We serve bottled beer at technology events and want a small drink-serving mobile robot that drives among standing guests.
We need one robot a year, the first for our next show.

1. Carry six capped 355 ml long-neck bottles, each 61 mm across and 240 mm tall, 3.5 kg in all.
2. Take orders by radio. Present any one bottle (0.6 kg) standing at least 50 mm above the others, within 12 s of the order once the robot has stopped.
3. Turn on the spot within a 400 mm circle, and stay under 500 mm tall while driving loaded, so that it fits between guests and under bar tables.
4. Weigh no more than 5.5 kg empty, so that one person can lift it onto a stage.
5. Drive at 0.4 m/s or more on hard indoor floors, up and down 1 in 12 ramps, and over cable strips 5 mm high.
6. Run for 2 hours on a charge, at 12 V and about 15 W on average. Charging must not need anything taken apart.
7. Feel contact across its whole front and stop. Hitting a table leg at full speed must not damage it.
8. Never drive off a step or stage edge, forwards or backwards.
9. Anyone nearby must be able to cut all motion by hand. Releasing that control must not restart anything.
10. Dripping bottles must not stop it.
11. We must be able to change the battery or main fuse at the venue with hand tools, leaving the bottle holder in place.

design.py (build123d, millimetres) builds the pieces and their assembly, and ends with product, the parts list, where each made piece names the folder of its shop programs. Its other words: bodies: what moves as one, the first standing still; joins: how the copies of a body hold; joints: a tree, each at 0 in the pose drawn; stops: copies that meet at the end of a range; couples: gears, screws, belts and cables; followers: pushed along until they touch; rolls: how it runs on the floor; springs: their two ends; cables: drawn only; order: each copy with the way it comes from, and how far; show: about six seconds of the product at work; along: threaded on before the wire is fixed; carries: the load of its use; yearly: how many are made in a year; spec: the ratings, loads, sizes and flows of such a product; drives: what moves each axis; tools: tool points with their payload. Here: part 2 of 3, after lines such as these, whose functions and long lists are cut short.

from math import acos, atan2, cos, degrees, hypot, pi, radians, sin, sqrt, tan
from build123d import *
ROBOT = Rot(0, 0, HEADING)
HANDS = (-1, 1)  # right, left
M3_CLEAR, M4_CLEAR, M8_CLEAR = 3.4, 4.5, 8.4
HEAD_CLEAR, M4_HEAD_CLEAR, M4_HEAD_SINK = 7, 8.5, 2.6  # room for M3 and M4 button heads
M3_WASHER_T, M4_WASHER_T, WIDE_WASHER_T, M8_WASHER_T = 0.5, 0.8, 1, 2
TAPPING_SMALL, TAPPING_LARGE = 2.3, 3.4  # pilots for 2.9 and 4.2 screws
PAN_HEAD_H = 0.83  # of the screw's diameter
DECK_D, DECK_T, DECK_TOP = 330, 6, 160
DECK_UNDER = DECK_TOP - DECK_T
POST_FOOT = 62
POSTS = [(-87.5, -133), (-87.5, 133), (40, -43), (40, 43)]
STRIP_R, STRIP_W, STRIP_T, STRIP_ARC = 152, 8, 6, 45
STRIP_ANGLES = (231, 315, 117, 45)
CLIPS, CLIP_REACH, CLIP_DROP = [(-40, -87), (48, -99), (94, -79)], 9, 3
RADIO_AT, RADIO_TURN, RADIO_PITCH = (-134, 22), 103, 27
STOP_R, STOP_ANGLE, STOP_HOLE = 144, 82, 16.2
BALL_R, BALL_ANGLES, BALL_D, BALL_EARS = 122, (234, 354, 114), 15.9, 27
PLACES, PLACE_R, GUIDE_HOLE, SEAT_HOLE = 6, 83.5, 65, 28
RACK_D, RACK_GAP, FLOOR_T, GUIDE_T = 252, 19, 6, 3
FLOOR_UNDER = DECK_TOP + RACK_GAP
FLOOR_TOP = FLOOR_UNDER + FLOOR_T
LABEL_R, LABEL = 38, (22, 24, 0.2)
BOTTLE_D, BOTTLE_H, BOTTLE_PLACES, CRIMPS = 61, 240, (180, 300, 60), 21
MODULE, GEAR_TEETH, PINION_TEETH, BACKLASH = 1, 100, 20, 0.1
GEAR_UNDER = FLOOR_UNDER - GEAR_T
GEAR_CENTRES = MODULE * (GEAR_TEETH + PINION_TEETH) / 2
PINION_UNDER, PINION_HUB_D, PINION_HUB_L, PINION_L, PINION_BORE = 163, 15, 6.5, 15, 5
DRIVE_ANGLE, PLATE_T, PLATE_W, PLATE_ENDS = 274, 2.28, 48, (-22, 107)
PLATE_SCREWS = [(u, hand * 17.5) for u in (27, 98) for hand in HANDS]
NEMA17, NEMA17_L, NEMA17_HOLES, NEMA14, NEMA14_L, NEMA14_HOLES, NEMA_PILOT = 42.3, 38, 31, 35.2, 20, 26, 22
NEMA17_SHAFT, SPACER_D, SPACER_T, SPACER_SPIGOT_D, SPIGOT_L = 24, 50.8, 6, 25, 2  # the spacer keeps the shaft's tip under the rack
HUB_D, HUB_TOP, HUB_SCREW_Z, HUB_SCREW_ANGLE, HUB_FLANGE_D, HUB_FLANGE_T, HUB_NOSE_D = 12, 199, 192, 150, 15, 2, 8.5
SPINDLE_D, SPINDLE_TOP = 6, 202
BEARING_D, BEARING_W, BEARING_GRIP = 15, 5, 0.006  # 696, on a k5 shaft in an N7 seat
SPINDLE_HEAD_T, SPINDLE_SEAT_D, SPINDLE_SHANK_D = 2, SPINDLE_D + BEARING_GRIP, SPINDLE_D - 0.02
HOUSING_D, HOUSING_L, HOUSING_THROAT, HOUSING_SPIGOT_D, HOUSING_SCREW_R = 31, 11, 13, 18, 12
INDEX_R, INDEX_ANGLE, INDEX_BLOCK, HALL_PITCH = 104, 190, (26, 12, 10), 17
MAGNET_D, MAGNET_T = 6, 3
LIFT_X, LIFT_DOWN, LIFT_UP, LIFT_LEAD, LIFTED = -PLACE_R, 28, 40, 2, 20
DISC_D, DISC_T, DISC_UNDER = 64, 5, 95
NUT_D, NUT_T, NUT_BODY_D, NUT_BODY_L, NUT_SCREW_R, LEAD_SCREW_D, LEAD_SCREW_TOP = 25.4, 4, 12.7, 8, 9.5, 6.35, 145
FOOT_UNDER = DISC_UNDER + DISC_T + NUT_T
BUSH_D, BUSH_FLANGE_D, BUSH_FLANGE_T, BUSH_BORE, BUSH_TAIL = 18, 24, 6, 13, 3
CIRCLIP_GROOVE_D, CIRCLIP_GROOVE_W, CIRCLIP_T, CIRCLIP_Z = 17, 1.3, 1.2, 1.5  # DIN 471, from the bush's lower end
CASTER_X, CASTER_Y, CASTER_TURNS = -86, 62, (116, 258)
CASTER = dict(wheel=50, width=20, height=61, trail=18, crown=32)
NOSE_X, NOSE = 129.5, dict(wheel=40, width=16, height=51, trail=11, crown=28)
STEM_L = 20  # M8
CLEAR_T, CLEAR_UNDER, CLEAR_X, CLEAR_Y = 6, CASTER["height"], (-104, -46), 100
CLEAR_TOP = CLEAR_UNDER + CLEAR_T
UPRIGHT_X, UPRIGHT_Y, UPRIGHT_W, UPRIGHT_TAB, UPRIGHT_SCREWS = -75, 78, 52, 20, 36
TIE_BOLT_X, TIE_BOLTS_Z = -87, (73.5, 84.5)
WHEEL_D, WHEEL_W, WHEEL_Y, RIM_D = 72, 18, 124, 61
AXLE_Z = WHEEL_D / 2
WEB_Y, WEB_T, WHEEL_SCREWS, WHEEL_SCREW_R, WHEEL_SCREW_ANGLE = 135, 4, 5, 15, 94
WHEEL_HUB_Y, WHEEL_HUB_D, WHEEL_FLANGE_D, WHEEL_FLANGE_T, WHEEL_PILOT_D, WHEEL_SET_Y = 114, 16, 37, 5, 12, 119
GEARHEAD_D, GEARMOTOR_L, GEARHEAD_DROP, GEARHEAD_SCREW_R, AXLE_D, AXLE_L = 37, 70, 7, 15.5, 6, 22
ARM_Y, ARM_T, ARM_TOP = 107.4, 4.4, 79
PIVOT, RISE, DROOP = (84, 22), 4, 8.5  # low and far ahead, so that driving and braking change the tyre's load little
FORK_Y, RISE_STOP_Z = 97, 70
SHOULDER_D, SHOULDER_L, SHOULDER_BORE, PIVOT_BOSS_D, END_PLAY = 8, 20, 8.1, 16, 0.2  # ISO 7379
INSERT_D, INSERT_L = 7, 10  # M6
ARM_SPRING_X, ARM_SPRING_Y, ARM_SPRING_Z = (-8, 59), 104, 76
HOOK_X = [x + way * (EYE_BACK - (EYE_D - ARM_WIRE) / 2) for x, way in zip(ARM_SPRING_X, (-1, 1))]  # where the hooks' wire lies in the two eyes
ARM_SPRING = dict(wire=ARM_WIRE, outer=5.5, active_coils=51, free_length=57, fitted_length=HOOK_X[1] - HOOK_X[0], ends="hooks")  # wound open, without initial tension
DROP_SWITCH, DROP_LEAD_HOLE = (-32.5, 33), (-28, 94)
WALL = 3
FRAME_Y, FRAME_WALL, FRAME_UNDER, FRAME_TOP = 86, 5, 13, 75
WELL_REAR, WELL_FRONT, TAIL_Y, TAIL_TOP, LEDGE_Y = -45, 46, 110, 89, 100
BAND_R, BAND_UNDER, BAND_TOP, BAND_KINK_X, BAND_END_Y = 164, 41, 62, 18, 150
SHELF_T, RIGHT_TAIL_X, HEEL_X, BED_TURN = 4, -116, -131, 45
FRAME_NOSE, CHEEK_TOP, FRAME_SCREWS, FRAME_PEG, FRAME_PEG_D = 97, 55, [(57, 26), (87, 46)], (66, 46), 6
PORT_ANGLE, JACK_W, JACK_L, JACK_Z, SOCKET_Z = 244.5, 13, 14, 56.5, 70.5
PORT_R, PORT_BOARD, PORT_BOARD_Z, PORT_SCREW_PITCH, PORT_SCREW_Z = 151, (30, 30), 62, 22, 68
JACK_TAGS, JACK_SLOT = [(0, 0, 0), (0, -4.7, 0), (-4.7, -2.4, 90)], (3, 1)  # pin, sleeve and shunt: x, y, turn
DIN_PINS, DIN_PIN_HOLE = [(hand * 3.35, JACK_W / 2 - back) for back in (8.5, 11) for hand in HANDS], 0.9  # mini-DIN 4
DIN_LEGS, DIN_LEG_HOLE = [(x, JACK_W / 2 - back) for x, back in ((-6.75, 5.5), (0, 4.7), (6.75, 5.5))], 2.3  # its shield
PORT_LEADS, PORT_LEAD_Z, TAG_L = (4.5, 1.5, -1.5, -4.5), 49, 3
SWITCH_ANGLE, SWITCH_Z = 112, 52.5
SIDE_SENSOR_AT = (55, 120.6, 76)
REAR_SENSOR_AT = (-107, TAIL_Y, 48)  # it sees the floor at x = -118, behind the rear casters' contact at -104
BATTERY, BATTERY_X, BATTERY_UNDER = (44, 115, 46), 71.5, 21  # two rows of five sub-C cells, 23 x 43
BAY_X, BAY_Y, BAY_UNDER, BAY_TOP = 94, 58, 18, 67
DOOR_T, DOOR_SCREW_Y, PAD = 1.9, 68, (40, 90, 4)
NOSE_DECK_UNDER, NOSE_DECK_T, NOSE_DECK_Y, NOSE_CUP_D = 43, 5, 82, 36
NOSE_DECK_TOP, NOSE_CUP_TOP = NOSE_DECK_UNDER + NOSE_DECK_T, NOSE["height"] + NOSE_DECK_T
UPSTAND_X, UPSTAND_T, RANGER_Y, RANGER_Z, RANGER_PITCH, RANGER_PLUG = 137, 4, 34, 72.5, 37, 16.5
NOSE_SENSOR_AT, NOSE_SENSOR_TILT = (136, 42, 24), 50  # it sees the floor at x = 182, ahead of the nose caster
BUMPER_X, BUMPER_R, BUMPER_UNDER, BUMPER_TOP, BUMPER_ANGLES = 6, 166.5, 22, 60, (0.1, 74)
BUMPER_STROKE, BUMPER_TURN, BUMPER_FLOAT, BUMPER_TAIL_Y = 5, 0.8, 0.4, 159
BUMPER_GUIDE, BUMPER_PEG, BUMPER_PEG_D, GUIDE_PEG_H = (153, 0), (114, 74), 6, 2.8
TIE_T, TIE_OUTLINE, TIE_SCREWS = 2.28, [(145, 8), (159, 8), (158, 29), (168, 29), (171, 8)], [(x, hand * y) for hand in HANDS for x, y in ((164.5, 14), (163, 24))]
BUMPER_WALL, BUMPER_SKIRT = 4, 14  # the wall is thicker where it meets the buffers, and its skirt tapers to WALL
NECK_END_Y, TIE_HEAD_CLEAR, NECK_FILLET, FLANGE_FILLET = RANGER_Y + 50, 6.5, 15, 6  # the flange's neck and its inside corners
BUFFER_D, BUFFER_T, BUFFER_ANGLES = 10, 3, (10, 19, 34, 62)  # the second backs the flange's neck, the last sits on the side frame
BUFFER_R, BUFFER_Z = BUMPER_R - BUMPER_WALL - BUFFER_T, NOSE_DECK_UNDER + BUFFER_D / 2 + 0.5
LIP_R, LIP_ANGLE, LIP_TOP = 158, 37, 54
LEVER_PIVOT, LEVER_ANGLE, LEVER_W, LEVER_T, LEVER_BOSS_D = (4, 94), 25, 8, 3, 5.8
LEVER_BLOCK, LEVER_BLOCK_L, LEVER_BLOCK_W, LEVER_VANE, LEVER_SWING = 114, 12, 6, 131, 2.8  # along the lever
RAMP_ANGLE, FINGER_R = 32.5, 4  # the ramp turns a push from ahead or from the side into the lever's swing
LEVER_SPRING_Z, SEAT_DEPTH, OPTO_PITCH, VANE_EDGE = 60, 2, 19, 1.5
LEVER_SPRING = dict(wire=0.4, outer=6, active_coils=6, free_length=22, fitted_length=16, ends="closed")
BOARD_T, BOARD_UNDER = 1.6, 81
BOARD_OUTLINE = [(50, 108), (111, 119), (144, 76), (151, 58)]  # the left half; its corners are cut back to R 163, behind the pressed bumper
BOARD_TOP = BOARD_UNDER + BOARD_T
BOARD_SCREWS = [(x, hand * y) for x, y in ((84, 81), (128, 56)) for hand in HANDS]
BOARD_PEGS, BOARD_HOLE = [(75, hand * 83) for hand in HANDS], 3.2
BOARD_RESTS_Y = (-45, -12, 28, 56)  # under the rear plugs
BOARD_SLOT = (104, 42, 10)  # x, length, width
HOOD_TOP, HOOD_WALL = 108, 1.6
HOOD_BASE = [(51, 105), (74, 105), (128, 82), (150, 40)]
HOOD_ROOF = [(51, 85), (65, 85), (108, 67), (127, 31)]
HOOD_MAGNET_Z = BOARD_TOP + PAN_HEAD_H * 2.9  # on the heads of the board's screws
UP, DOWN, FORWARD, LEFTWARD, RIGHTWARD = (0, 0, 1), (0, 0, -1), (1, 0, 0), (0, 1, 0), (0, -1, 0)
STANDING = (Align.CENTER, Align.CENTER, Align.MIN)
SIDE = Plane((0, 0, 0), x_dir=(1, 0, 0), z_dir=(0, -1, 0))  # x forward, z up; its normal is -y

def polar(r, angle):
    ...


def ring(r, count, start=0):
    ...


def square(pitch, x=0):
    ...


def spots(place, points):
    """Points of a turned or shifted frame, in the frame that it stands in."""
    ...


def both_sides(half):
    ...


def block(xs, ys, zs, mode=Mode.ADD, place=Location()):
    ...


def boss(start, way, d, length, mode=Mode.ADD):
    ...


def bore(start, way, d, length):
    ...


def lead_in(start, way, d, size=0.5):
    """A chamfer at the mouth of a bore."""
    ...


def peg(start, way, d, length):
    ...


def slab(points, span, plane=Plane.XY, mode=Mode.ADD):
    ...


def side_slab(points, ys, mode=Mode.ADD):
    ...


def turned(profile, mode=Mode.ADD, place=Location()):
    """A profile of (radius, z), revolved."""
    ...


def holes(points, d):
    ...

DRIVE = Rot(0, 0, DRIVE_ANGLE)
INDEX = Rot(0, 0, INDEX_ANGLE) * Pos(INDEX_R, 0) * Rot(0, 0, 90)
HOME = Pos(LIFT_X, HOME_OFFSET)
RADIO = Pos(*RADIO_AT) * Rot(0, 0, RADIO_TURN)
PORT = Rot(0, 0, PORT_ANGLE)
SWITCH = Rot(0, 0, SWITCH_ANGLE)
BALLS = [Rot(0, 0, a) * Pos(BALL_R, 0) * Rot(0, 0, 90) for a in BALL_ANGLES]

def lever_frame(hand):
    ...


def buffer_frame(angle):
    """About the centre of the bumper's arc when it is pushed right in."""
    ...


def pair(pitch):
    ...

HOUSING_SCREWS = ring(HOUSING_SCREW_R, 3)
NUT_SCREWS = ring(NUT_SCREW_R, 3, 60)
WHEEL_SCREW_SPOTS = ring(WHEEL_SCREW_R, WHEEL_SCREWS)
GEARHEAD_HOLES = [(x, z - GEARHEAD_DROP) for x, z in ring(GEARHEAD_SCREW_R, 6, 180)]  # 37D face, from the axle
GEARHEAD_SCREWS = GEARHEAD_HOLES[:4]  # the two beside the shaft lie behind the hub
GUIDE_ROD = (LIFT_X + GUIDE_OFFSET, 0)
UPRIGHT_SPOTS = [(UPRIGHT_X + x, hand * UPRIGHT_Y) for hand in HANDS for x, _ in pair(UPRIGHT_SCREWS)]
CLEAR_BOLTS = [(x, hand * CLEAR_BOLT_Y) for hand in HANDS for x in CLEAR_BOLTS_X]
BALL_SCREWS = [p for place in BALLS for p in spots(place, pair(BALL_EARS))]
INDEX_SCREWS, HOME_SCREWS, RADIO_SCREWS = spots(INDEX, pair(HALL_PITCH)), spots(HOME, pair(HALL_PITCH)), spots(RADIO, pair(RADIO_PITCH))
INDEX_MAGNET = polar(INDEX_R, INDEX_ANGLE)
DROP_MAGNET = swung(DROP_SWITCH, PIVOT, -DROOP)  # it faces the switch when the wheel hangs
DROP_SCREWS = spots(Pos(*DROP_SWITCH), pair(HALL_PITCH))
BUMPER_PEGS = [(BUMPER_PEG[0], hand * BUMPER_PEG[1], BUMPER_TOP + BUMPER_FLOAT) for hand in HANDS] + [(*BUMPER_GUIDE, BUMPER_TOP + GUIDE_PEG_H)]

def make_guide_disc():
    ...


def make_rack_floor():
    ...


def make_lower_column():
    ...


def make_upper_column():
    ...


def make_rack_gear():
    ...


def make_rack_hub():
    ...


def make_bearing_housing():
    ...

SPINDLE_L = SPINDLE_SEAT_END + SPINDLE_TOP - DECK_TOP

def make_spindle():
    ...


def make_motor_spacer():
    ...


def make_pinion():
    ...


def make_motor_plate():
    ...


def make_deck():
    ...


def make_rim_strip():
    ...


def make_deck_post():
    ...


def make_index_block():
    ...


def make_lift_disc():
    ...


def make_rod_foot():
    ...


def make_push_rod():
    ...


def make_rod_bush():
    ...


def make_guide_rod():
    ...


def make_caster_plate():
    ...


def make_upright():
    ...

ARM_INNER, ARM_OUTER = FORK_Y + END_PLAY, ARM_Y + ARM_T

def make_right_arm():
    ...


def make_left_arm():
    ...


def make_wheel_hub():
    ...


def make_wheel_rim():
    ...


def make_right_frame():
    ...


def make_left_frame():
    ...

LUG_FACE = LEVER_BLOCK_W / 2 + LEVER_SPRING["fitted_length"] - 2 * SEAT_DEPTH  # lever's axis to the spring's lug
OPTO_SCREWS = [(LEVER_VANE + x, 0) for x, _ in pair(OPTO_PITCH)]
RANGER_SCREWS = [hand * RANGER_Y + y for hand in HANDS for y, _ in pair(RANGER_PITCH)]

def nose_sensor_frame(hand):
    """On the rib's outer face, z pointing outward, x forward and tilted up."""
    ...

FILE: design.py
def make_front_frame():
    rear, upstand = WELL_FRONT + WALL, UPSTAND_X + UPSTAND_T
    with BuildPart() as part:
        # Battery bay, open below
        block((WELL_FRONT, BAY_X + WALL), (-BAY_Y - WALL, BAY_Y + WALL), (BAY_UNDER, BAY_TOP + WALL))
        block((WELL_FRONT, rear), (-FRAME_Y, FRAME_Y), (BAY_UNDER, FRAME_TOP))
        block((rear, BAY_X), (-BAY_Y, BAY_Y), (BAY_UNDER, BAY_TOP), Mode.SUBTRACT)
        for low, high in ((-BAY_Y, -42), (-22, 22), (42, BAY_Y)):
            block((rear, BAY_X), (low, high), (BAY_TOP, BAY_TOP + WALL), Mode.SUBTRACT)
        block((WELL_FRONT, rear), (0, 22), (BAY_TOP + WALL, FRAME_TOP), Mode.SUBTRACT)  # way for the battery's lead
        # Nose deck with a lip behind the bumper, and the cup for the nose caster
        (x, y), = spots(buffer_frame(LIP_ANGLE), [(LIP_R, 0)])
        with BuildSketch(Plane.XY.offset(NOSE_DECK_UNDER)) as deck:
            with BuildLine():
                RadiusArc((x, y), (x, -y), LIP_R)
                Polyline(*both_sides([(x, y), (110, NOSE_DECK_Y), (BAY_X, NOSE_DECK_Y)]))
            make_face()
        extrude(deck.sketch, LIP_TOP - NOSE_DECK_UNDER, dir=UP)
        with BuildSketch(Plane.XY.offset(NOSE_DECK_TOP)) as tray:
            with Locations(buffer_frame(0)):
                Circle(LIP_R - 4)
            with Locations((BAY_X + WALL, 0)):
                Rectangle(2 * LIP_R, 2 * LIP_R, align=(Align.MAX, Align.CENTER), mode=Mode.SUBTRACT)
        extrude(tray.sketch, LIP_TOP - NOSE_DECK_TOP, dir=UP, mode=Mode.SUBTRACT)
        boss((NOSE_X, 0, NOSE_CUP_TOP), DOWN, NOSE_CUP_D + 8, NOSE_CUP_TOP - NOSE_DECK_UNDER)
        boss((*BUMPER_GUIDE, NOSE_DECK_UNDER), UP, 10, BUMPER_TOP - END_PLAY - NOSE_DECK_UNDER)
        for x, y in POSTS[2:]:
            boss((x, y, BAY_UNDER), UP, 11, POST_FOOT - BAY_UNDER)
            block((x, WELL_FRONT), (y - 5.5, y + 5.5), (BAY_UNDER, POST_FOOT))
            bore((x, y, POST_FOOT), DOWN, M3_CLEAR, 4)
            bore((x, y, BAY_UNDER), UP, HEAD_CLEAR, POST_FOOT - 4 - BAY_UNDER)
        # Posts and rests for the main board
        for x, y in BOARD_SCREWS:
            foot = BAY_UNDER if x < BAY_X else NOSE_DECK_UNDER
            boss((x, y, foot), UP, 9, BOARD_UNDER - foot)
            bore((x, y, BOARD_UNDER), DOWN, TAPPING_SMALL, 10)
        for x, y in BOARD_PEGS:
            block((x - 3, x + 6), (y - 2.5, y + 2.5), (CHEEK_TOP - 4, BOARD_UNDER))
            peg((x, y, BOARD_UNDER), UP, BOARD_HOLE - 0.3, 2 * BOARD_T)
        for y in BOARD_RESTS_Y:
            side_slab([(WELL_FRONT, BAY_TOP + WALL), (rear, BAY_TOP + WALL), (rear + 5, FRAME_TOP), (rear + 5, BOARD_UNDER), (WELL_FRONT, BOARD_UNDER)], (y - 4, y + 4))
        for hand in HANDS:
            out, inward = (0, hand, 0), (0, -hand, 0)
            # Cheek against the side frame, floor web and gusset
            block((WELL_FRONT, FRAME_NOSE), (hand * (FRAME_Y - 4), hand * FRAME_Y), (BAY_UNDER, CHEEK_TOP))
            block((WELL_FRONT, FRAME_NOSE), (hand * BAY_Y, hand * FRAME_Y), (BAY_UNDER, BAY_UNDER + 4))
            side_slab([(BAY_X + WALL, BAY_UNDER), (126, NOSE_DECK_UNDER), (BAY_X + WALL, NOSE_DECK_UNDER)], sorted((hand * BAY_Y, hand * (BAY_Y + WALL))))
            for x, z in FRAME_SCREWS:
                boss((x, hand * FRAME_Y, z), inward, 10, 13)
                bore((x, hand * FRAME_Y, z), inward, TAPPING_LARGE, 13)
            bore((FRAME_PEG[0], hand * FRAME_Y, FRAME_PEG[1]), inward, FRAME_PEG_D + 0.3, 4)
            block((PIVOT[0] - 4, PIVOT[0] + 4), (hand * (FRAME_Y - 1.5), hand * FRAME_Y), (BAY_UNDER, PIVOT[1] + 4), Mode.SUBTRACT)  # clears the pivot screw's tip
            boss((BATTERY_X, hand * DOOR_SCREW_Y, BAY_UNDER), UP, 9, 10)
            bore((BATTERY_X, hand * DOOR_SCREW_Y, BAY_UNDER), UP, TAPPING_SMALL, 10)
            # Bumper rest, seats of the buffers, the lever spring's lug and the optical switch's bosses
            boss((BUMPER_PEG[0], hand * BUMPER_PEG[1], NOSE_DECK_TOP), UP, 14, BUMPER_TOP - WALL - END_PLAY - NOSE_DECK_TOP)
            for angle in BUFFER_ANGLES[:-1]:
                block((LIP_R - 3, BUFFER_R), (-BUFFER_D / 2 - 1, BUFFER_D / 2 + 1), (NOSE_DECK_UNDER, LIP_TOP), place=buffer_frame(hand * angle))
            lever = lever_frame(hand)
            block((LEVER_BLOCK - 5, LEVER_BLOCK + 5), (-hand * LUG_FACE, -hand * (LUG_FACE + 5)), (NOSE_DECK_TOP, LEVER_SPRING_Z + 5), place=lever)
            bore((lever * Pos(LEVER_BLOCK, -hand * LUG_FACE, LEVER_SPRING_Z)).position, (*polar(1, -hand * (90 + LEVER_ANGLE)), 0), LEVER_SPRING["outer"] + 0.6, SEAT_DEPTH)
            # Rib for the nose's floor sensor, with a ledge that sets its tilt and a way for its lead
            x, y, z = NOSE_SENSOR_AT
            side_slab([(x - 14, NOSE_DECK_UNDER), (x + 16, NOSE_DECK_UNDER), (x + 16, z + 10), (x + 2, z - 6), (x - 8, z - 6)], sorted((hand * (y - 8), hand * y)))
            block((-6.2, -4.2), (0, -hand * 4), (-1, 2), place=nose_sensor_frame(hand))
            bore((x, hand * y, z), inward, TAPPING_SMALL, 8)
            block((x - 9, x), (hand * (y + 1), hand * (y + 6.5)), (NOSE_DECK_UNDER, NOSE_DECK_TOP), Mode.SUBTRACT)
            for x, y in spots(lever, OPTO_SCREWS):
                boss((x, y, NOSE_DECK_TOP), DOWN, 7, NOSE_DECK_T + 2.6)
                bore((x, y, NOSE_DECK_TOP), DOWN, TAPPING_SMALL, NOSE_DECK_T + 2.6)
            # The ranger's upstand, with a window that its plug passes
            block((UPSTAND_X, upstand), (hand * (RANGER_Y - 21.5), hand * (RANGER_Y + 23)), (NOSE_DECK_TOP, BOARD_UNDER - 2))
            block((UPSTAND_X, upstand), (hand * (RANGER_Y - 10), hand * (RANGER_Y + 2)), (NOSE_DECK_TOP, NOSE_DECK_TOP + 10), Mode.SUBTRACT)
        for y in RANGER_SCREWS:
            boss((upstand, y, RANGER_Z), (-1, 0, 0), 7, 2 * UPSTAND_T)
            bore((upstand, y, RANGER_Z), (-1, 0, 0), TAPPING_SMALL, 2 * UPSTAND_T)
        for top in BUMPER_PEGS:
            boss(top, DOWN, BUMPER_PEG_D, 4)
            bore(top, DOWN, TAPPING_SMALL, 10)
        bore((NOSE_X, 0, NOSE["height"]), DOWN, NOSE_CUP_D, NOSE["height"] - NOSE_DECK_UNDER)
        bore((NOSE_X, 0, NOSE_CUP_TOP), DOWN, M8_CLEAR, NOSE_DECK_T)
    return part.part


def make_battery_door():
    with BuildPart() as part:
        with BuildSketch():
            RectangleRounded(BAY_X + WALL - WELL_FRONT, 2 * DOOR_SCREW_Y + 14, 6)
            holes([(0, hand * DOOR_SCREW_Y) for hand in HANDS], M3_CLEAR)
        extrude(amount=DOOR_T)
    return part.part


def make_battery_pad():
    with BuildPart() as part:
        with BuildSketch():
            RectangleRounded(*PAD[:2], 4)
        extrude(amount=PAD[2])
    return part.part


# ---- Bumper: two halves on a tie, floating on three pegs
RAMP_FOOT = (LEVER_BLOCK + LEVER_BLOCK_L / 2, LEVER_BLOCK_W / 2)
RAMP_TIP = (RAMP_FOOT[0] - LEVER_BLOCK_L, RAMP_FOOT[1] + LEVER_BLOCK_L * tan(radians(RAMP_ANGLE)))
FINGER = spots(lever_frame(1) * Pos(*RAMP_FOOT) * Rot(0, 0, -RAMP_ANGLE), [(-3, FINGER_R)])[0]


def bumper(hand):
    inner, (start, end) = BUMPER_R - BUMPER_WALL, BUMPER_ANGLES
    nose, flank = spots(Pos(BUMPER_X, 0), [polar(inner + 1, angle) for angle in (start, 66)])
    throat, shoulder, waist = (157, 50), (147, 64), (86, 132)
    with BuildPart() as part:
        with BuildSketch(Plane.XZ.rotated((0, 0, start))) as wall:
            Polygon((BUMPER_R - WALL, BUMPER_UNDER), (BUMPER_R, BUMPER_UNDER), (BUMPER_R, BUMPER_TOP), (inner, BUMPER_TOP), (inner, BUMPER_UNDER + BUMPER_SKIRT), align=None)
        revolve(Pos(BUMPER_X, 0) * wall.sketch, Axis((BUMPER_X, 0, 0), UP), end - start)
        for edge, corner in ((BUMPER_TOP, 46), (BUMPER_UNDER, 32)):  # the tail tapers
            side_slab([(68, edge), (49, corner), (49, edge)], (140, BUMPER_R), Mode.SUBTRACT)
        block((49, 68), (BUMPER_TAIL_Y, BUMPER_R), (BUMPER_UNDER, BUMPER_TOP), Mode.SUBTRACT)
        with BuildSketch(Plane.XY.offset(BUMPER_TOP - WALL)) as flange:
            with BuildLine():
                RadiusArc(flank, nose, inner + 1)
                Polyline(nose, (166, nose[1]), (166, 7), (157, 9), throat, (149, 58), shoulder, (122, 64), (FINGER[0] + 3.5, FINGER[1] + 1), (FINGER[0] - 2.5, FINGER[1] + 2.5),
                         (113, 61), (103, 65), (103, 94), (86, 98), waist, (70, 136), flank)
            make_face()
            for corner, radius in ((throat, NECK_FILLET), (shoulder, FLANGE_FILLET), (waist, FLANGE_FILLET)):
                fillet(flange.vertices().sort_by_distance((*corner, 0))[0], radius)
            with Locations(FINGER):
                Circle(FINGER_R)
            with Locations((BUMPER_PEG[0] - BUMPER_PEG_D / 2 - 0.1, BUMPER_PEG[1])):  # its rear edge is the rest stop
                RectangleRounded(BUMPER_PEG_D + BUMPER_STROKE + 2, BUMPER_PEG_D + 2.4, 1.5, align=(Align.MIN, Align.CENTER), mode=Mode.SUBTRACT)
            holes(TIE_SCREWS[2:], M3_CLEAR)
        extrude(flange.sketch, WALL, dir=UP)
        with BuildSketch() as neck:  # the flange is thicker where it is narrow, from the nose to beyond the ranger
            add(flange.sketch)
            with Locations((BUMPER_R, 0)):
                Rectangle(50, 2 * NECK_END_Y, mode=Mode.INTERSECT)
            holes(TIE_SCREWS[2:], TIE_HEAD_CLEAR)
        extrude(Pos(0, 0, BUMPER_TOP - WALL) * neck.sketch, 2, dir=DOWN)
        if hand < 0:
            mirror(about=Plane.XZ, mode=Mode.REPLACE)
    return part.part


def make_right_bumper():
    return bumper(-1)


def make_left_bumper():
    return bumper(1)


def make_bumper_tie():
    with BuildPart() as part:
        with BuildSketch() as outline:
            Polygon(*both_sides(TIE_OUTLINE)[::-1], align=None)
            fillet(outline.vertices(), 2)
            with Locations((BUMPER_GUIDE[0] + BUMPER_STROKE / 2, 0)):
                SlotCenterToCenter(BUMPER_STROKE + 3, BUMPER_PEG_D + 0.6, mode=Mode.SUBTRACT)
            holes(TIE_SCREWS, 3)
        extrude(amount=TIE_T, dir=UP)
    return part.part


def bump_lever(hand):
    under, half = FRAME_TOP + END_PLAY, LEVER_BLOCK_W / 2
    with BuildPart() as part:
        with BuildSketch(Plane.XY.offset(under)):
            Circle(LEVER_W / 2 + 1)
            Polygon((0, -LEVER_W / 2), (80, -LEVER_W / 2), (100, -half), (LEVER_VANE + 1, -half), (LEVER_VANE + 1, half), (100, half), (80, LEVER_W / 2), (0, LEVER_W / 2), align=None)
            holes([(0, 0)], LEVER_BOSS_D + 0.4)
        extrude(amount=LEVER_T, dir=UP)
        slab([(RAMP_TIP[0], -half), (RAMP_FOOT[0], -half), RAMP_FOOT, RAMP_TIP], (LEVER_SPRING_Z - 5, under + LEVER_T))
        block((LEVER_VANE - 0.8, LEVER_VANE + 0.8), (-half, VANE_EDGE), (NOSE_DECK_TOP + 5, under))  # vane: it clears the beam a quarter of the way through a bump
        block((LEVER_BLOCK, LEVER_VANE), (0, half), (BUMPER_TOP + 2, under))
        bore((LEVER_BLOCK, -half, LEVER_SPRING_Z), (0, 1, 0), LEVER_SPRING["outer"] + 0.6, SEAT_DEPTH)
        if hand < 0:
            mirror(about=Plane.XZ, mode=Mode.REPLACE)
    return part.part


def make_right_lever():
    return bump_lever(-1)


def make_left_lever():
    return bump_lever(1)


def coil(spring):
    with BuildPart() as part:
        boss((0, 0, 0), UP, spring["outer"], spring["fitted_length"])
        bore((0, 0, 0), UP, spring["outer"] - 2 * spring["wire"], spring["fitted_length"])
    return part.part


def make_arm_spring():
    return coil(ARM_SPRING)


def make_lever_spring():
    return coil(LEVER_SPRING)


# ---- Boards and hood
PORT_HOLES = [(x, PORT_SCREW_Z - PORT_BOARD_Z) for x, _ in pair(PORT_SCREW_PITCH)]
JACK_ON_BOARD, SOCKET_ON_BOARD = (Pos(0, z - PORT_BOARD_Z) for z in (JACK_Z, SOCKET_Z))


def make_main_board():
    with BuildPart() as part:
        with BuildSketch():
            Polygon(*both_sides(BOARD_OUTLINE)[::-1], align=None)
            holes(BOARD_SCREWS + BOARD_PEGS, BOARD_HOLE)
            with Locations((BOARD_SLOT[0], 0)):
                SlotOverall(*BOARD_SLOT[1:], rotation=90, mode=Mode.SUBTRACT)  # for the front sensors' leads
        extrude(amount=BOARD_T, dir=UP)
    return part.part


def make_port_board():
    with BuildPart() as part:
        with BuildSketch():
            Rectangle(*PORT_BOARD)
            holes(PORT_HOLES, BOARD_HOLE)
            for x, y, turn in JACK_TAGS:
                with Locations(JACK_ON_BOARD * Pos(x, y)):
                    SlotOverall(*JACK_SLOT, rotation=turn, mode=Mode.SUBTRACT)
            holes(spots(SOCKET_ON_BOARD, DIN_PINS), DIN_PIN_HOLE)
            holes(spots(SOCKET_ON_BOARD, DIN_LEGS), DIN_LEG_HOLE)
        extrude(amount=BOARD_T)
    return part.part


def hood_shape(inset):
    with BuildPart() as shape:
        for half, z in ((HOOD_BASE, BOARD_TOP), (HOOD_ROOF, HOOD_TOP - inset)):
            with BuildSketch(Plane.XY.offset(z)):
                Polygon(*both_sides([(x - 1.3 * inset * (k != 1), y - 1.3 * inset) for k, (x, y) in enumerate(half)])[::-1], align=None)
        loft(ruled=True)
    return shape.part


def make_hood():
    with BuildPart() as part:
        add(hood_shape(0))
        add(hood_shape(HOOD_WALL), mode=Mode.SUBTRACT)
        for x, y in BOARD_SCREWS:  # each boss sits over a screw's head and holds on by a magnet
            boss((x, y, BOARD_TOP), UP, 10, HOOD_TOP - BOARD_TOP)
            bore((x, y, BOARD_TOP), UP, MAGNET_D + 0.2, HOOD_MAGNET_Z + MAGNET_T - BOARD_TOP)
            lead_in((x, y, BOARD_TOP), UP, MAGNET_D + 0.2, 0.8)
        add(hood_shape(0), mode=Mode.INTERSECT)
    return part.part


# ---- Bought parts
def screw(d, length, head_d, head_h, key, style):
    """ISO 7380 button, ISO 4762 cap or pan tapping head."""
    r, h = d / 2, head_d / 2
    head = {"button": [(r, 0), (h, 0), (h, 0.15 * head_h), (0.8 * h, 0.65 * head_h), (0.42 * h, head_h), (0, head_h)],
            "cap": [(r, 0), (h, 0), (h, 0.9 * head_h), (0.9 * h, head_h), (0, head_h)],
            "pan": [(r, 0), (h, 0), (h, 0.55 * head_h), (0.65 * h, head_h), (0, head_h)]}[style]
    tip = [(0.1 * d, -length), (r, 0.8 * d - length)] if style == "pan" else [(r - 0.12 * d, -length), (r, 0.12 * d - length)]
    top = head[-1][1]
    with BuildPart() as part:
        turned([(0, -length), *tip, *head])
        with BuildSketch(Plane.XY.offset(top)):
            if style == "pan":
                Rectangle(key, key / 4)
                Rectangle(key / 4, key)
            else:
                RegularPolygon(key / 2, 6, major_radius=False)
        extrude(amount=-0.35 * d, mode=Mode.SUBTRACT)
    return part.part


def button(d, length):
    return screw(d, length, 1.9 * d, 0.55 * d, {3: 2, 4: 2.5}[d], "button")


def tapping(d, length):
    return screw(d, length, 1.9 * d, PAN_HEAD_H * d, d, "pan")


def set_screw(d, length, key=None):
    with BuildPart() as part:
        turned([(0, -length), (0.38 * d, -length), (d / 2, 0.12 * d - length), (d / 2, 0), (0, 0)])
        if key:
            with BuildSketch():
                RegularPolygon(key / 2, 6, major_radius=False)
            extrude(amount=-0.39 * length, mode=Mode.SUBTRACT)
    return part.part


def nut(d, flats, height):
    with BuildPart() as part:
        with BuildSketch():
            RegularPolygon(flats / 2, 6, major_radius=False)
            holes([(0, 0)], d)
        extrude(amount=height)
    return part.part


def lock_nut(d, flats, height, overall):
    with BuildPart() as part:
        add(nut(d, flats, height))
        turned([(d / 2, height), (0.47 * flats, height), (0.4 * flats, overall), (d / 2, overall)])
    return part.part


def make_circlip():
    with BuildPart() as part:
        with BuildSketch():
            with Locations((-0.6, 0)):
                Circle(CIRCLIP_GROOVE_D / 2 + 1.8)
            with Locations((CIRCLIP_GROOVE_D / 2 + 1.4, 0)):
                RectangleRounded(5, 9, 1.5)
            holes([(CIRCLIP_GROOVE_D / 2 + 1.8, hand * 2.8) for hand in HANDS], 2)
            holes([(0, 0)], CIRCLIP_GROOVE_D)
            Rectangle(BUSH_D, 2, align=(Align.MIN, Align.CENTER), mode=Mode.SUBTRACT)
        extrude(amount=CIRCLIP_T)
    return part.part


def washer(inside, outside, thickness):
    with BuildPart() as part:
        boss((0, 0, 0), UP, outside, thickness)
        bore((0, 0, 0), UP, inside, thickness)
    return part.part


def make_shoulder_screw():
    with BuildPart() as part:
        turned([(0, -SHOULDER_L - 11), (2.4, -SHOULDER_L - 11), (3, -SHOULDER_L - 10.4), (3, -SHOULDER_L), (SHOULDER_D / 2, -SHOULDER_L), (SHOULDER_D / 2, 0), (6.5, 0), (6.5, 5), (6, 5.5), (0, 5.5)])
        with BuildSketch(Plane.XY.offset(5.5)):
            RegularPolygon(2, 6, major_radius=False)
        extrude(amount=-3.3, mode=Mode.SUBTRACT)
    return part.part


def make_insert():
    with BuildPart() as part:
        boss((0, 0, 0), DOWN, INSERT_D, INSERT_L)
        bore((0, 0, 0), DOWN, 6, INSERT_L)
    return part.part


def make_buffer():
    with BuildPart() as part:
        turned([(0, 0), (BUFFER_D / 2, 0), (0.4 * BUFFER_D, -BUFFER_T), (0, -BUFFER_T)])
    return part.part


def make_magnet():
    with BuildPart() as part:
        boss((0, 0, 0), UP, MAGNET_D, MAGNET_T)
    return part.part


def make_gearmotor():
    """Face at z = 0, output on the z axis, the gearhead's centre toward -y."""
    with BuildPart() as part:
        centre = (0, -GEARHEAD_DROP, 0)
        boss(centre, DOWN, GEARHEAD_D, 24)
        boss(centre, DOWN, 34.5, GEARMOTOR_L)
        boss((0, 0, 0), UP, 12, 6)
        bore((0, 0, 6), DOWN, AXLE_D + 0.04, 16)
        for x, y in GEARHEAD_HOLES:
            bore((x, y, 0), DOWN, 3, 5)
    return part.part


def flatted_shaft(d, span, flat_from):
    with BuildPart() as part:
        boss((0, 0, span[0]), UP, d, span[1] - span[0])
        block((d / 2 - 0.5, d), (-d, d), (flat_from, span[1]), Mode.SUBTRACT)
    return part.part


def stepper(size, length, pitch, shaft):
    with BuildPart() as part:
        with BuildSketch() as outline:
            Rectangle(size, size)
            chamfer(outline.vertices(), 0.1 * size)
        extrude(amount=-length)
        boss((0, 0, 0), UP, NEMA_PILOT, 2)
        bore((0, 0, 2), DOWN, shaft + 0.04, length - 1)
        for x, y in square(pitch):
            bore((x, y, 0), DOWN, 3, 5)
    return part.part


def make_lead_screw():
    with BuildPart() as part:
        boss((0, 0, 3.1 - NEMA14_L), UP, LEAD_SCREW_D, LEAD_SCREW_TOP - CLEAR_UNDER + NEMA14_L - 3.1)
    return part.part


def make_lead_nut():
    with BuildPart() as part:
        boss((0, 0, 0), UP, NUT_D, NUT_T)
        boss((0, 0, 0), DOWN, NUT_BODY_D, NUT_BODY_L)
        bore((0, 0, NUT_T), DOWN, LEAD_SCREW_D + 0.05, NUT_T + NUT_BODY_L)
        for x, y in NUT_SCREWS:
            bore((x, y, 0), UP, M3_CLEAR, NUT_T)
    return part.part


def make_tyre():
    depth, lugs = WEB_Y + WEB_T - WHEEL_Y, 24
    with BuildPart() as part:
        turned([(RIM_D / 2, 0), (WHEEL_D / 2 - 1.5, 0), (WHEEL_D / 2, 1.5), (WHEEL_D / 2, WHEEL_W - 1.5), (WHEEL_D / 2 - 1.5, WHEEL_W), (RIM_D / 2, WHEEL_W), (RIM_D / 2 - 2, depth), (RIM_D / 2, depth)])
        for row, z in enumerate((0, WHEEL_W)):
            with Locations((0, 0, z)):
                with PolarLocations(WHEEL_D / 2, lugs, row * 180 / lugs):
                    Box(4, 3.5, WHEEL_W - 2, mode=Mode.SUBTRACT)
    return part.part


def caster_stem(height, crown, **_):
    with BuildPart() as part:
        turned([(0, height - 10), (6, height - 10), (6, height - 8.1), (4, height - 8.1), (4, height - 4), (crown / 2 - 1, height - 4), (crown / 2 - 1, height - 2), (crown / 2 - 4, height), (4, height), (4, height + STEM_L), (0, height + STEM_L)])
    return part.part


def caster_fork(wheel, width, height, trail, crown):
    """The wheel trails toward +x."""
    top, axle, leg = height - 4.1, wheel / 2, width / 2 + 1
    with BuildPart() as part:
        with BuildSketch(SIDE.offset(-leg - 1.6)) as cheek:
            Polygon((-0.42 * crown, top), (-0.42 * crown, top - 8), (trail - 4, axle - 4), (trail + 5.6, axle), (0.45 * crown, top), align=None)
            with Locations((trail, axle)):
                Circle(6)
        extrude(amount=2 * leg + 3.2, dir=SIDE.z_dir)
        block((-crown, crown + trail), (-leg, leg), (0, top - 3.9), Mode.SUBTRACT)
        boss((0, 0, top), DOWN, crown, 3.9)
        bore((0, 0, top), DOWN, 8.1, 3.9)
        boss((trail, -leg, axle), (0, 1, 0), 5, 2 * leg)
        for hand in HANDS:  # the axle's rivet heads
            turned([(0, 0), (3.8, 0), (3, 1.4), (0, 2.2)], place=Plane((trail, hand * (leg + 1.6), axle), z_dir=(0, hand, 0)).location)
    return part.part


def caster_wheel(wheel, width, **_):
    r, half = wheel / 2, width / 2
    side = [(2.55, half + 0.8), (0.22 * r + 1, half + 0.8), (0.3 * r + 1, half - 3), (0.58 * r, half - 3), (0.68 * r, half), (r, half)]
    with BuildPart() as part:
        with BuildSketch(Plane.XZ) as outline:
            Polygon(*both_sides(side), align=None)
            fillet(outline.vertices().group_by(Axis.X)[-1], 0.18 * width)
        revolve()
    return part.part


def make_ball_cup():
    centre = RACK_GAP - BALL_D / 2
    with BuildPart() as part:
        with BuildSketch():
            Circle(13)
            SlotOverall(BALL_EARS + 7, 9)
            holes(pair(BALL_EARS), M3_CLEAR)
        extrude(amount=1.5)
        boss((0, 0, 0), UP, 21, centre - 1)
        with Locations((0, 0, centre - 1)):
            Sphere(9.8, 0, 40, align=None)  # the cap, with a step at its seam
        with Locations((0, 0, centre)):
            Sphere(BALL_D / 2 + 0.05, mode=Mode.SUBTRACT)
    return part.part


def make_ball():
    with BuildPart() as part:
        Sphere(BALL_D / 2)
    return part.part


def flanged(size, pitch, body=None):
    """A sensor's flange with two screw holes, and a body on it."""
    with BuildPart() as part:
        with BuildSketch():
            RectangleRounded(*size[:2], 1.5)
            holes(pair(pitch), 3.2)
        extrude(amount=size[2])
        if body:
            Box(*body, align=STANDING)
    return part.part


def make_opto():
    with BuildPart() as part:
        add(flanged((24.5, 6.4, 2.5), OPTO_PITCH, (12.5, 6.4, 11)))
        block((-1.6, 1.6), (-4, 4), (3, 11), Mode.SUBTRACT)
    return part.part


def make_ranger():
    with BuildPart() as part:
        add(flanged((44.5, 7.5, 1.5), RANGER_PITCH, (29.5, 13, 7)))
        block((-14.5, -6.5), (-4, 4), (7, 13.5))
        block((-2, 14.5), (-4, 4), (7, 13.5))
        block((-5, 5), (-12.4, -6.5), (0, 6.3))  # JST PH socket, and its plug
        block((-3.9, 3.9), (-RANGER_PLUG, -12.4), (0.9, 5.4))
    return part.part


def make_floor_sensor():
    with BuildPart() as part:
        block((-4, 18), (-6, 6), (0, BOARD_T))
        block((4.5, 17.5), (-4, 4), (BOARD_T, BOARD_T + 7))
        bore((0, 0, 0), UP, 3.2, BOARD_T)
    return part.part

def make_cable_clip():
    with BuildPart() as part:
        block((-4, CLIP_REACH), (-4, 4), (0, 1.5))
        boss((CLIP_REACH, -4, CLIP_DROP), (0, 1, 0), 2 * CLIP_DROP, 8)
        bore((CLIP_REACH, -4, CLIP_DROP), (0, 1, 0), 3.1, 8)
        bore((0, 0, 0), UP, M3_CLEAR, 1.5)
    return part.part


def make_jack():
    with BuildPart() as part:
        Box(JACK_W, JACK_W, JACK_L, align=STANDING)
        bore((0, 0, JACK_L), DOWN, 6.3, 9)  # 5.5 x 2.1 barrel plug
        boss((0, 0, JACK_L - 9), UP, 2, 8)
        for x, y, turn in JACK_TAGS:
            block((-1.1, 1.1), (-0.2, 0.2), (-TAG_L, 0), place=Pos(x, y) * Rot(0, 0, turn))
    return part.part


def make_serial_socket():
    with BuildPart() as part:
        Box(JACK_W, JACK_W, JACK_W - 1, align=STANDING)
        mouth = (0, JACK_W / 2, JACK_W / 2 - 0.5)
        bore(mouth, (0, -1, 0), 9.5, 7)  # mini-DIN plug
        boss(mouth, (0, -1, 0), 7.5, 7)
        for x, y in DIN_PINS:
            boss((x, y, 0), DOWN, 0.6, TAG_L)
        for x, y in DIN_LEGS:
            block((x - 0.3, x + 0.3), (y - 0.9, y + 0.9), (-TAG_L, 2))
    return part.part


def make_rocker():
    with BuildPart() as part:
        block((-9.5, 9.5), (-6.35, 6.35), (-11, 0))
        block((-3.9, 3.9), (-2.4, 2.4), (-17, -11))
        block((-10.5, 10.5), (-7.5, 7.5), (0, 2))
        side_slab([(-8.3, 2), (8.3, 2), (8.3, 5), (-8.3, 3)], (-5, 5))
    return part.part


def make_stop_button():
    with BuildPart() as part:
        turned([(0, -32), (7, -32), (7, -14), (8, -14), (8, 0), (9.5, 0), (9.5, 3), (6, 3), (6, 6), (11, 6), (11, 9), (7, 12), (0, 12.5)])
    return part.part


def make_battery():
    with BuildPart() as part:
        Box(*BATTERY, align=STANDING)
        fillet(part.edges().filter_by(Axis.X), 11.5)
    return part.part


def make_label():
    with BuildPart() as part:
        Box(*LABEL, align=STANDING)
    return part.part


def bottle_shape(wall, floor, top):
    r = BOTTLE_D / 2 - wall
    neck = lambda z: 17.6 - (z - 160) * 0.075 - wall
    with BuildSketch(Plane.XZ) as outline:
        with BuildLine():
            Line((0, floor), (r - 5, floor))
            RadiusArc((r - 5, floor), (r, floor + 5), -5)
            Line((r, floor + 5), (r, 113))
            Spline((r, 113), (24 - wall, 137), (neck(160), 160), tangents=((0, 1), (-0.075, 1)))
            Polyline((neck(160), 160), (neck(top), top), (0, top), (0, floor))
        make_face()
    return outline.sketch


def make_bottle():
    with BuildPart() as part:
        revolve(bottle_shape(0, 0, BOTTLE_H - 16))
        turned([(0, BOTTLE_H - 16), (12.8, BOTTLE_H - 16), (13.6, BOTTLE_H - 13), (12.3, BOTTLE_H - 7), (13, BOTTLE_H - 5), (13, BOTTLE_H), (0, BOTTLE_H)])
        revolve(bottle_shape(2.3, 4, BOTTLE_H), mode=Mode.SUBTRACT)
    return part.part


def make_beer():
    with BuildPart() as part:
        revolve(bottle_shape(2.32, 4, 178))
    return part.part


def make_cap():
    with BuildPart() as part:
        turned([(0, 0), (13, 0), (13, -5.5), (14.8, -6), (13.6, 0), (12.6, 0.8), (0, 0.8)])
        for x, y in ring(15, CRIMPS):
            bore((x, y, 0), DOWN, 2.6, 6)
    return part.part


# ---- Places
def at(x, y, z, way=UP, x_dir=None):
    """A place on the robot, its z axis along way."""
    return ROBOT * Plane((x, y, z), x_dir=x_dir, z_dir=way).location


def on(frame, z, way=UP):
    return ROBOT * frame * Plane((0, 0, z), x_dir=FORWARD, z_dir=way).location


def outward(hand, y, x=0, z=AXLE_Z):
    """On that side, z pointing outward and y up."""
    return at(x, hand * y, z, (0, hand, 0), (-hand, 0, 0))


def wheel_at(hand, y):
    return outward(hand, y) * Rot(0, 0, WHEEL_SCREW_ANGLE)


def radial(frame, r, z):
    """Facing outward, y up."""
    return ROBOT * frame * Plane((r, 0, z), x_dir=(0, 1, 0), z_dir=FORWARD).location


def sideways(r, z):
    """A set screw whose head lies r along +x."""
    return Pos(r, 0, z) * Rot(0, 90, 0)


def lever_spring_at(hand):
    return ROBOT * lever_frame(hand) * Plane((LEVER_BLOCK, -hand * (LEVER_BLOCK_W / 2 - SEAT_DEPTH), LEVER_SPRING_Z), z_dir=(0, -hand, 0)).location


CASTERS = [(at(CASTER_X, hand * CASTER_Y, 0) * Rot(0, 0, turn), CASTER) for hand, turn in zip(HANDS, CASTER_TURNS)] + [(at(NOSE_X, 0, 0) * Rot(0, 0, 180), NOSE)]
CASTER_AXLES = [place * Pos(size["trail"], 0, size["wheel"] / 2) * Rot(-90, 0, 0) for place, size in CASTERS]
BOTTLES = [at(*polar(PLACE_R, a), FLOOR_TOP + (LIFTED if k == 0 else 0)) for k, a in enumerate(BOTTLE_PLACES)]
BALL_CENTRES = [on(frame, FLOOR_UNDER - BALL_D / 2) for frame in BALLS]
MESH_TURN = (DRIVE_ANGLE / 360 * GEAR_TEETH) % 1 * 360 / PINION_TEETH + 180 + 180 / PINION_TEETH  # a gap of the pinion faces the gear's tooth
PINION = on(DRIVE * Pos(GEAR_CENTRES, 0), 0) * Rot(0, 0, MESH_TURN)
HUB = at(0, 0, DECK_TOP) * Rot(0, 0, HUB_SCREW_ANGLE)
PLATE_TOP = DECK_TOP + PLATE_T
CLIP_PLACES = [at(x, y, DECK_UNDER, DOWN, (0, -1, 0)) for x, y in CLIPS]
FLOOR_SENSORS = [at(SIDE_SENSOR_AT[0], hand * SIDE_SENSOR_AT[1], SIDE_SENSOR_AT[2], (0, hand, 0), FORWARD) for hand in HANDS] + [ROBOT * nose_sensor_frame(hand) for hand in HANDS] + [at(REAR_SENSOR_AT[0], hand * REAR_SENSOR_AT[1], REAR_SENSOR_AT[2], (0, -hand, 0), (-1, 0, 0)) for hand in HANDS]
CASTER_SEATS = [place * Pos(0, 0, z) for (place, _), z in zip(CASTERS, (CLEAR_TOP, CLEAR_TOP, NOSE_CUP_TOP))]
TIE_BOLT_SEATS = [outward(hand, TAIL_Y + WALL, TIE_BOLT_X, z) for hand in HANDS for z in TIE_BOLTS_Z]
BUFFERS = [hand * angle for hand in HANDS for angle in BUFFER_ANGLES]
RACK_MOTOR_Z = DECK_TOP - SPACER_T
STOP = polar(STOP_R, STOP_ANGLE)

if __name__ == "__main__":
    m3x8, m3x10, m3x12 = button(3, 8), button(3, 10), button(3, 12)
    small_tapping, m3_washer, m3_lock_nut = tapping(2.9, 9.5), washer(3.2, 7, M3_WASHER_T), lock_nut(3, 5.5, 2.4, 4)
    gearmotor, axle, hub, rim, tyre = make_gearmotor(), flatted_shaft(AXLE_D, (-9.9, AXLE_L), 7), make_wheel_hub(), make_wheel_rim(), make_tyre()
    guide, lower, upper, post, strip, upright = make_guide_disc(), make_lower_column(), make_upper_column(), make_deck_post(), make_rim_strip(), make_upright()
    stem, fork, caster = caster_stem(**CASTER), caster_fork(**CASTER), caster_wheel(**CASTER)
    bottle, beer, cap, cup, ball, magnet = make_bottle(), make_beer(), make_cap(), make_ball_cup(), make_ball(), make_magnet()
    hall = flanged((25.5, 11, 3), HALL_PITCH)
    assembly = Compound(children=[
        ROBOT * make_front_frame(),  # Front frame-1
        ROBOT * make_right_frame(),  # Right frame-1
        ROBOT * Rot(0, 0, -BED_TURN) * make_left_frame(),  # Left frame-1
        *[outward(hand, FRAME_Y + FRAME_WALL, x, z) * tapping(4.2, 16) for hand in HANDS for x, z in FRAME_SCREWS],  # Frame screw
        at(BATTERY_X, 0, BATTERY_UNDER) * make_battery(),  # Battery-1
        at(BATTERY_X, 0, BAY_UNDER) * make_battery_pad(),  # Battery pad-1
        at(BATTERY_X, 0, BAY_UNDER - DOOR_T) * make_battery_door(),  # Battery door-1
        *[at(BATTERY_X, hand * DOOR_SCREW_Y, BAY_UNDER - DOOR_T, DOWN) * small_tapping for hand in HANDS],  # Door screw

        ROBOT * make_right_arm(),  # Right arm-1
        ROBOT * make_left_arm(),  # Left arm-1
        *[outward(hand, ARM_Y) * gearmotor for hand in HANDS],  # Gearmotor
        *[wheel_at(hand, ARM_Y) * axle for hand in HANDS],  # Gearmotor shaft
        *[outward(hand, ARM_Y + ARM_T) * Pos(x, y) * m3_washer for hand in HANDS for x, y in GEARHEAD_SCREWS],  # Gearmotor washer
        *[outward(hand, ARM_Y + ARM_T + M3_WASHER_T) * Pos(x, y) * m3x8 for hand in HANDS for x, y in GEARHEAD_SCREWS],  # Gearmotor screw
        *[wheel_at(hand, WHEEL_HUB_Y) * hub for hand in HANDS],  # Wheel hub
        *[wheel_at(hand, WHEEL_SET_Y) * sideways(AXLE_D / 2 - 0.5 + 5, 0) * set_screw(4, 5, 2) for hand in HANDS],  # Wheel set screw
        *[wheel_at(hand, WHEEL_Y) * rim for hand in HANDS],  # Wheel rim
        *[outward(hand, WHEEL_Y) * tyre for hand in HANDS],  # Tyre
        *[wheel_at(hand, WEB_Y + WEB_T) * Pos(x, y) * m3x8 for hand in HANDS for x, y in WHEEL_SCREW_SPOTS],  # Wheel screw
        *[outward(hand, FORK_Y, *PIVOT) * make_insert() for hand in HANDS],  # Pivot insert
        *[outward(hand, FORK_Y + SHOULDER_L, *PIVOT) * make_shoulder_screw() for hand in HANDS],  # Arm pivot
        *[outward(hand, ARM_INNER, *DROP_MAGNET) * magnet for hand in HANDS],  # Drop magnet
        *[outward(hand, FRAME_Y + FRAME_WALL, *DROP_SWITCH) * hall for hand in HANDS],  # Drop switch
        *[outward(hand, FRAME_Y + FRAME_WALL + 3, x, z) * small_tapping for hand in HANDS for x, z in DROP_SCREWS],  # Drop switch screw
        *[at(HOOK_X[0], hand * ARM_SPRING_Y, ARM_SPRING_Z, FORWARD) * make_arm_spring() for hand in HANDS],  # Arm spring

        at(0, 0, CLEAR_UNDER) * make_caster_plate(),  # Caster plate-1
        *[at(UPRIGHT_X, hand * UPRIGHT_Y + CLEAR_T / 2, CLEAR_TOP, (0, -1, 0), FORWARD) * upright for hand in HANDS],  # Upright
        *[at(x, y, FRAME_TOP - M4_HEAD_SINK) * button(4, 20) for x, y in CLEAR_BOLTS],  # Plate bolt
        *[at(x, y, CLEAR_UNDER, DOWN) * washer(4.3, 9, M4_WASHER_T) for x, y in CLEAR_BOLTS],  # Plate washer
        *[at(x, y, CLEAR_UNDER - M4_WASHER_T, DOWN) * lock_nut(4, 7, 3.2, 5) for x, y in CLEAR_BOLTS],  # Plate nut
        *[place * m3_washer for place in TIE_BOLT_SEATS],  # Tie washer
        *[place * Pos(0, 0, M3_WASHER_T) * screw(3, 40, 5.5, 3, 2.5, "cap") for place in TIE_BOLT_SEATS],  # Tie bolt
        *[place * stem for place, _ in CASTERS[:2]],  # Caster stem
        *[place * fork for place, _ in CASTERS[:2]],  # Caster fork
        *[place * caster for place in CASTER_AXLES[:2]],  # Caster wheel
        CASTERS[2][0] * caster_stem(**NOSE),  # Nose stem-1
        CASTERS[2][0] * caster_fork(**NOSE),  # Nose fork-1
        CASTER_AXLES[2] * caster_wheel(**NOSE),  # Nose wheel-1
        *[place * washer(M8_CLEAR, 24, M8_WASHER_T) for place in CASTER_SEATS],  # Caster washer
        *[place * Pos(0, 0, M8_WASHER_T) * lock_nut(8, 13, 6.8, 9.2) for place in CASTER_SEATS],  # Caster nut

        at(LIFT_X, 0, CLEAR_UNDER) * stepper(NEMA14, NEMA14_L, NEMA14_HOLES, LEAD_SCREW_D),  # Lift motor-1
        at(LIFT_X, 0, CLEAR_UNDER) * make_lead_screw(),  # Lead screw-1
        at(LIFT_X, 0, DISC_UNDER + DISC_T) * make_lead_nut(),  # Lead nut-1
        *[at(x, y, CLEAR_TOP) * m3x10 for x, y in square(NEMA14_HOLES, LIFT_X)],  # Lift motor screw
        at(LIFT_X, 0, DISC_UNDER) * make_lift_disc(),  # Lift disc-1
        at(LIFT_X, 0, FOOT_UNDER) * make_rod_foot(),  # Rod foot-1
        at(LIFT_X, 0, FOOT_UNDER) * make_push_rod(),  # Push rod-1
        *[at(LIFT_X + x, y, DISC_UNDER, DOWN) * button(3, 16) for x, y in NUT_SCREWS],  # Foot screw
        at(*GUIDE_ROD, CLEAR_TOP) * make_guide_rod(),  # Guide rod-1
        at(LIFT_X, 0, DECK_UNDER - BUSH_TAIL) * make_rod_bush(),  # Rod bush-1
        at(LIFT_X, 0, DECK_UNDER - BUSH_TAIL + CIRCLIP_Z) * make_circlip(),  # Circlip-1
        on(HOME, DISC_UNDER) * magnet,  # Magnet-1
        on(HOME, CLEAR_UNDER, DOWN) * hall,  # Hall switch-1
        *[at(x, y, CLEAR_UNDER - 3, DOWN) * m3x10 for x, y in HOME_SCREWS],  # Home screw

        ROBOT * make_right_bumper(),  # Right bumper-1
        ROBOT * make_left_bumper(),  # Left bumper-1
        at(0, 0, BUMPER_TOP) * make_bumper_tie(),  # Bumper tie-1
        *[at(x, y, BUMPER_TOP - WALL, DOWN) * button(3, 6) for x, y in TIE_SCREWS],  # Bumper tie screw
        *[at(*top) * washer(3.2, 12, WIDE_WASHER_T) for top in BUMPER_PEGS],  # Bumper washer
        *[at(*top) * Pos(0, 0, WIDE_WASHER_T) * small_tapping for top in BUMPER_PEGS],  # Bumper screw
        *[radial(buffer_frame(angle), BUFFER_R, BUFFER_Z) * Rot(180, 0, 0) * make_buffer() for angle in BUFFERS],  # Buffer
        on(lever_frame(-1), 0) * make_right_lever(),  # Right lever-1
        on(lever_frame(1), 0) * make_left_lever(),  # Left lever-1
        *[on(lever_frame(hand), FRAME_TOP + LEVER_T + 0.4) * m3_washer for hand in HANDS],  # Lever washer
        *[on(lever_frame(hand), FRAME_TOP + LEVER_T + 0.4 + M3_WASHER_T) * small_tapping for hand in HANDS],  # Lever screw
        *[lever_spring_at(hand) * make_lever_spring() for hand in HANDS],  # Lever spring
        *[on(lever_frame(hand) * Pos(LEVER_VANE, 0), NOSE_DECK_TOP) * make_opto() for hand in HANDS],  # Bump switch
        *[at(x, y, NOSE_DECK_TOP + 2.5) * small_tapping for hand in HANDS for x, y in spots(lever_frame(hand), OPTO_SCREWS)],  # Bump switch screw
        *[radial(Pos(0, hand * RANGER_Y), UPSTAND_X + UPSTAND_T, RANGER_Z) * make_ranger() for hand in HANDS],  # Ranger
        *[at(UPSTAND_X + UPSTAND_T + 1.5, y, RANGER_Z, FORWARD) * small_tapping for y in RANGER_SCREWS],  # Ranger screw
        *[place * make_floor_sensor() for place in FLOOR_SENSORS],  # Floor sensor
        *[place * Pos(0, 0, BOARD_T) * small_tapping for place in FLOOR_SENSORS],  # Floor sensor screw

        at(0, 0, BOARD_UNDER) * make_main_board(),  # Main board-1
        ROBOT * make_hood(),  # Hood-1
        *[at(x, y, BOARD_TOP) * small_tapping for x, y in BOARD_SCREWS],  # Board screw
        *[at(x, y, HOOD_MAGNET_Z) * magnet for x, y in BOARD_SCREWS],  # Hood magnet
        radial(PORT, PORT_R - BOARD_T, PORT_BOARD_Z) * make_port_board(),  # Port board-1
        radial(PORT, PORT_R, JACK_Z) * make_jack(),  # Charge jack-1
        radial(PORT, PORT_R, SOCKET_Z) * make_serial_socket(),  # Serial socket-1
        *[radial(PORT, PORT_R, PORT_BOARD_Z) * Pos(x, y) * small_tapping for x, y in PORT_HOLES],  # Port screw
        radial(SWITCH, BAND_R, SWITCH_Z) * make_rocker(),  # Main switch-1

        *[at(x, y, POST_FOOT) * post for x, y in POSTS],  # Deck post
        *[at(x, y, POST_FOOT - 4, DOWN) * m3x12 for x, y in POSTS],  # Post screw
        at(*GUIDE_ROD, CLEAR_UNDER, DOWN) * m3x12,  # Post screw-5
        at(0, 0, DECK_UNDER) * make_deck(),  # Deck-1
        *[at(x, y, DECK_TOP) * m3x12 for x, y in POSTS + [GUIDE_ROD]],  # Deck screw
        *[at(x, y, DECK_TOP) * button(3, 16) for x, y in UPRIGHT_SPOTS],  # Upright screw
        *[on(Rot(0, 0, a - STRIP_ARC / 2), DECK_TOP) * strip for a in STRIP_ANGLES],  # Rim strip
        *[on(frame, DECK_TOP) * cup for frame in BALLS],  # Ball cup
        *[place * ball for place in BALL_CENTRES],  # Ball
        *[at(x, y, DECK_TOP + 1.5) * m3x8 for x, y in BALL_SCREWS],  # Ball cup screw
        on(INDEX, DECK_TOP) * make_index_block(),  # Index block-1
        on(INDEX, DECK_TOP + INDEX_BLOCK[2]) * hall,  # Hall switch-2
        *[at(x, y, DECK_TOP + INDEX_BLOCK[2] + 3) * button(3, 20) for x, y in INDEX_SCREWS],  # Index screw
        on(RADIO, DECK_UNDER, DOWN) * flanged((34, 20, BOARD_T), RADIO_PITCH, (16, 18, 4)),  # Radio-1
        *[at(x, y, DECK_TOP) * screw(3, 12, 5.5, 3, 2.5, "cap") for x, y in RADIO_SCREWS],  # Radio screw
        *[at(x, y, DECK_UNDER - BOARD_T, DOWN) * m3_lock_nut for x, y in RADIO_SCREWS],  # Radio nut
        *[place * make_cable_clip() for place in CLIP_PLACES],  # Cable clip
        *[at(x, y, DECK_TOP) * m3x12 for x, y in CLIPS],  # Clip screw
        *[place * Pos(0, 0, 1.5) * Rot(0, 0, 30) * m3_lock_nut for place in CLIP_PLACES],  # Clip nut
        at(*STOP, DECK_TOP) * make_stop_button(),  # Stop button-1
        at(*STOP, DECK_UNDER, DOWN) * nut(16, 19, 3),  # Stop button nut-1

        on(DRIVE, DECK_TOP) * make_motor_plate(),  # Motor plate-1
        *[at(x, y, PLATE_TOP) * m3x8 for x, y in spots(DRIVE, PLATE_SCREWS + HOUSING_SCREWS)],  # Motor plate screw
        on(DRIVE * Pos(GEAR_CENTRES, 0), RACK_MOTOR_Z) * make_motor_spacer(),  # Motor spacer-1
        on(DRIVE * Pos(GEAR_CENTRES, 0), RACK_MOTOR_Z) * stepper(NEMA17, NEMA17_L, NEMA17_HOLES, PINION_BORE),  # Rack motor-1
        PINION * Pos(0, 0, RACK_MOTOR_Z) * flatted_shaft(PINION_BORE, (3.1 - NEMA17_L, NEMA17_SHAFT), NEMA17_SHAFT - 15),  # Rack motor shaft-1
        *[at(x, y, PLATE_TOP) * m3x12 for x, y in spots(DRIVE, square(NEMA17_HOLES, GEAR_CENTRES))],  # Rack motor screw
        PINION * Pos(0, 0, PINION_UNDER) * make_pinion(),  # Pinion-1
        PINION * sideways(PINION_BORE / 2 - 0.5 + 5, PINION_UNDER + PINION_HUB_L / 2) * set_screw(3, 5, 1.5),  # Set screw-1
        on(DRIVE, DECK_TOP - HOUSING_L) * make_bearing_housing(),  # Bearing housing-1
        *[at(0, 0, DECK_TOP - k * BEARING_W) * washer(9.4, BEARING_D, BEARING_W) for k in (2, 1)],  # Bearing outer
        *[at(0, 0, DECK_TOP - k * BEARING_W) * washer(SPINDLE_D, 8.9, BEARING_W) for k in (2, 1)],  # Bearing inner
        at(0, 0, SPINDLE_TOP - SPINDLE_L) * make_spindle(),  # Spindle-1
        HUB * make_rack_hub(),  # Rack hub-1
        HUB * sideways(SPINDLE_SHANK_D / 2 + 5, HUB_SCREW_Z - DECK_TOP) * set_screw(3, 5, 1.5),  # Set screw-2
        at(0, 0, GEAR_UNDER) * make_rack_gear(),  # Rack gear-1

        at(0, 0, FLOOR_UNDER) * make_rack_floor(),  # Rack floor-1
        at(*INDEX_MAGNET, FLOOR_UNDER) * magnet,  # Magnet-2
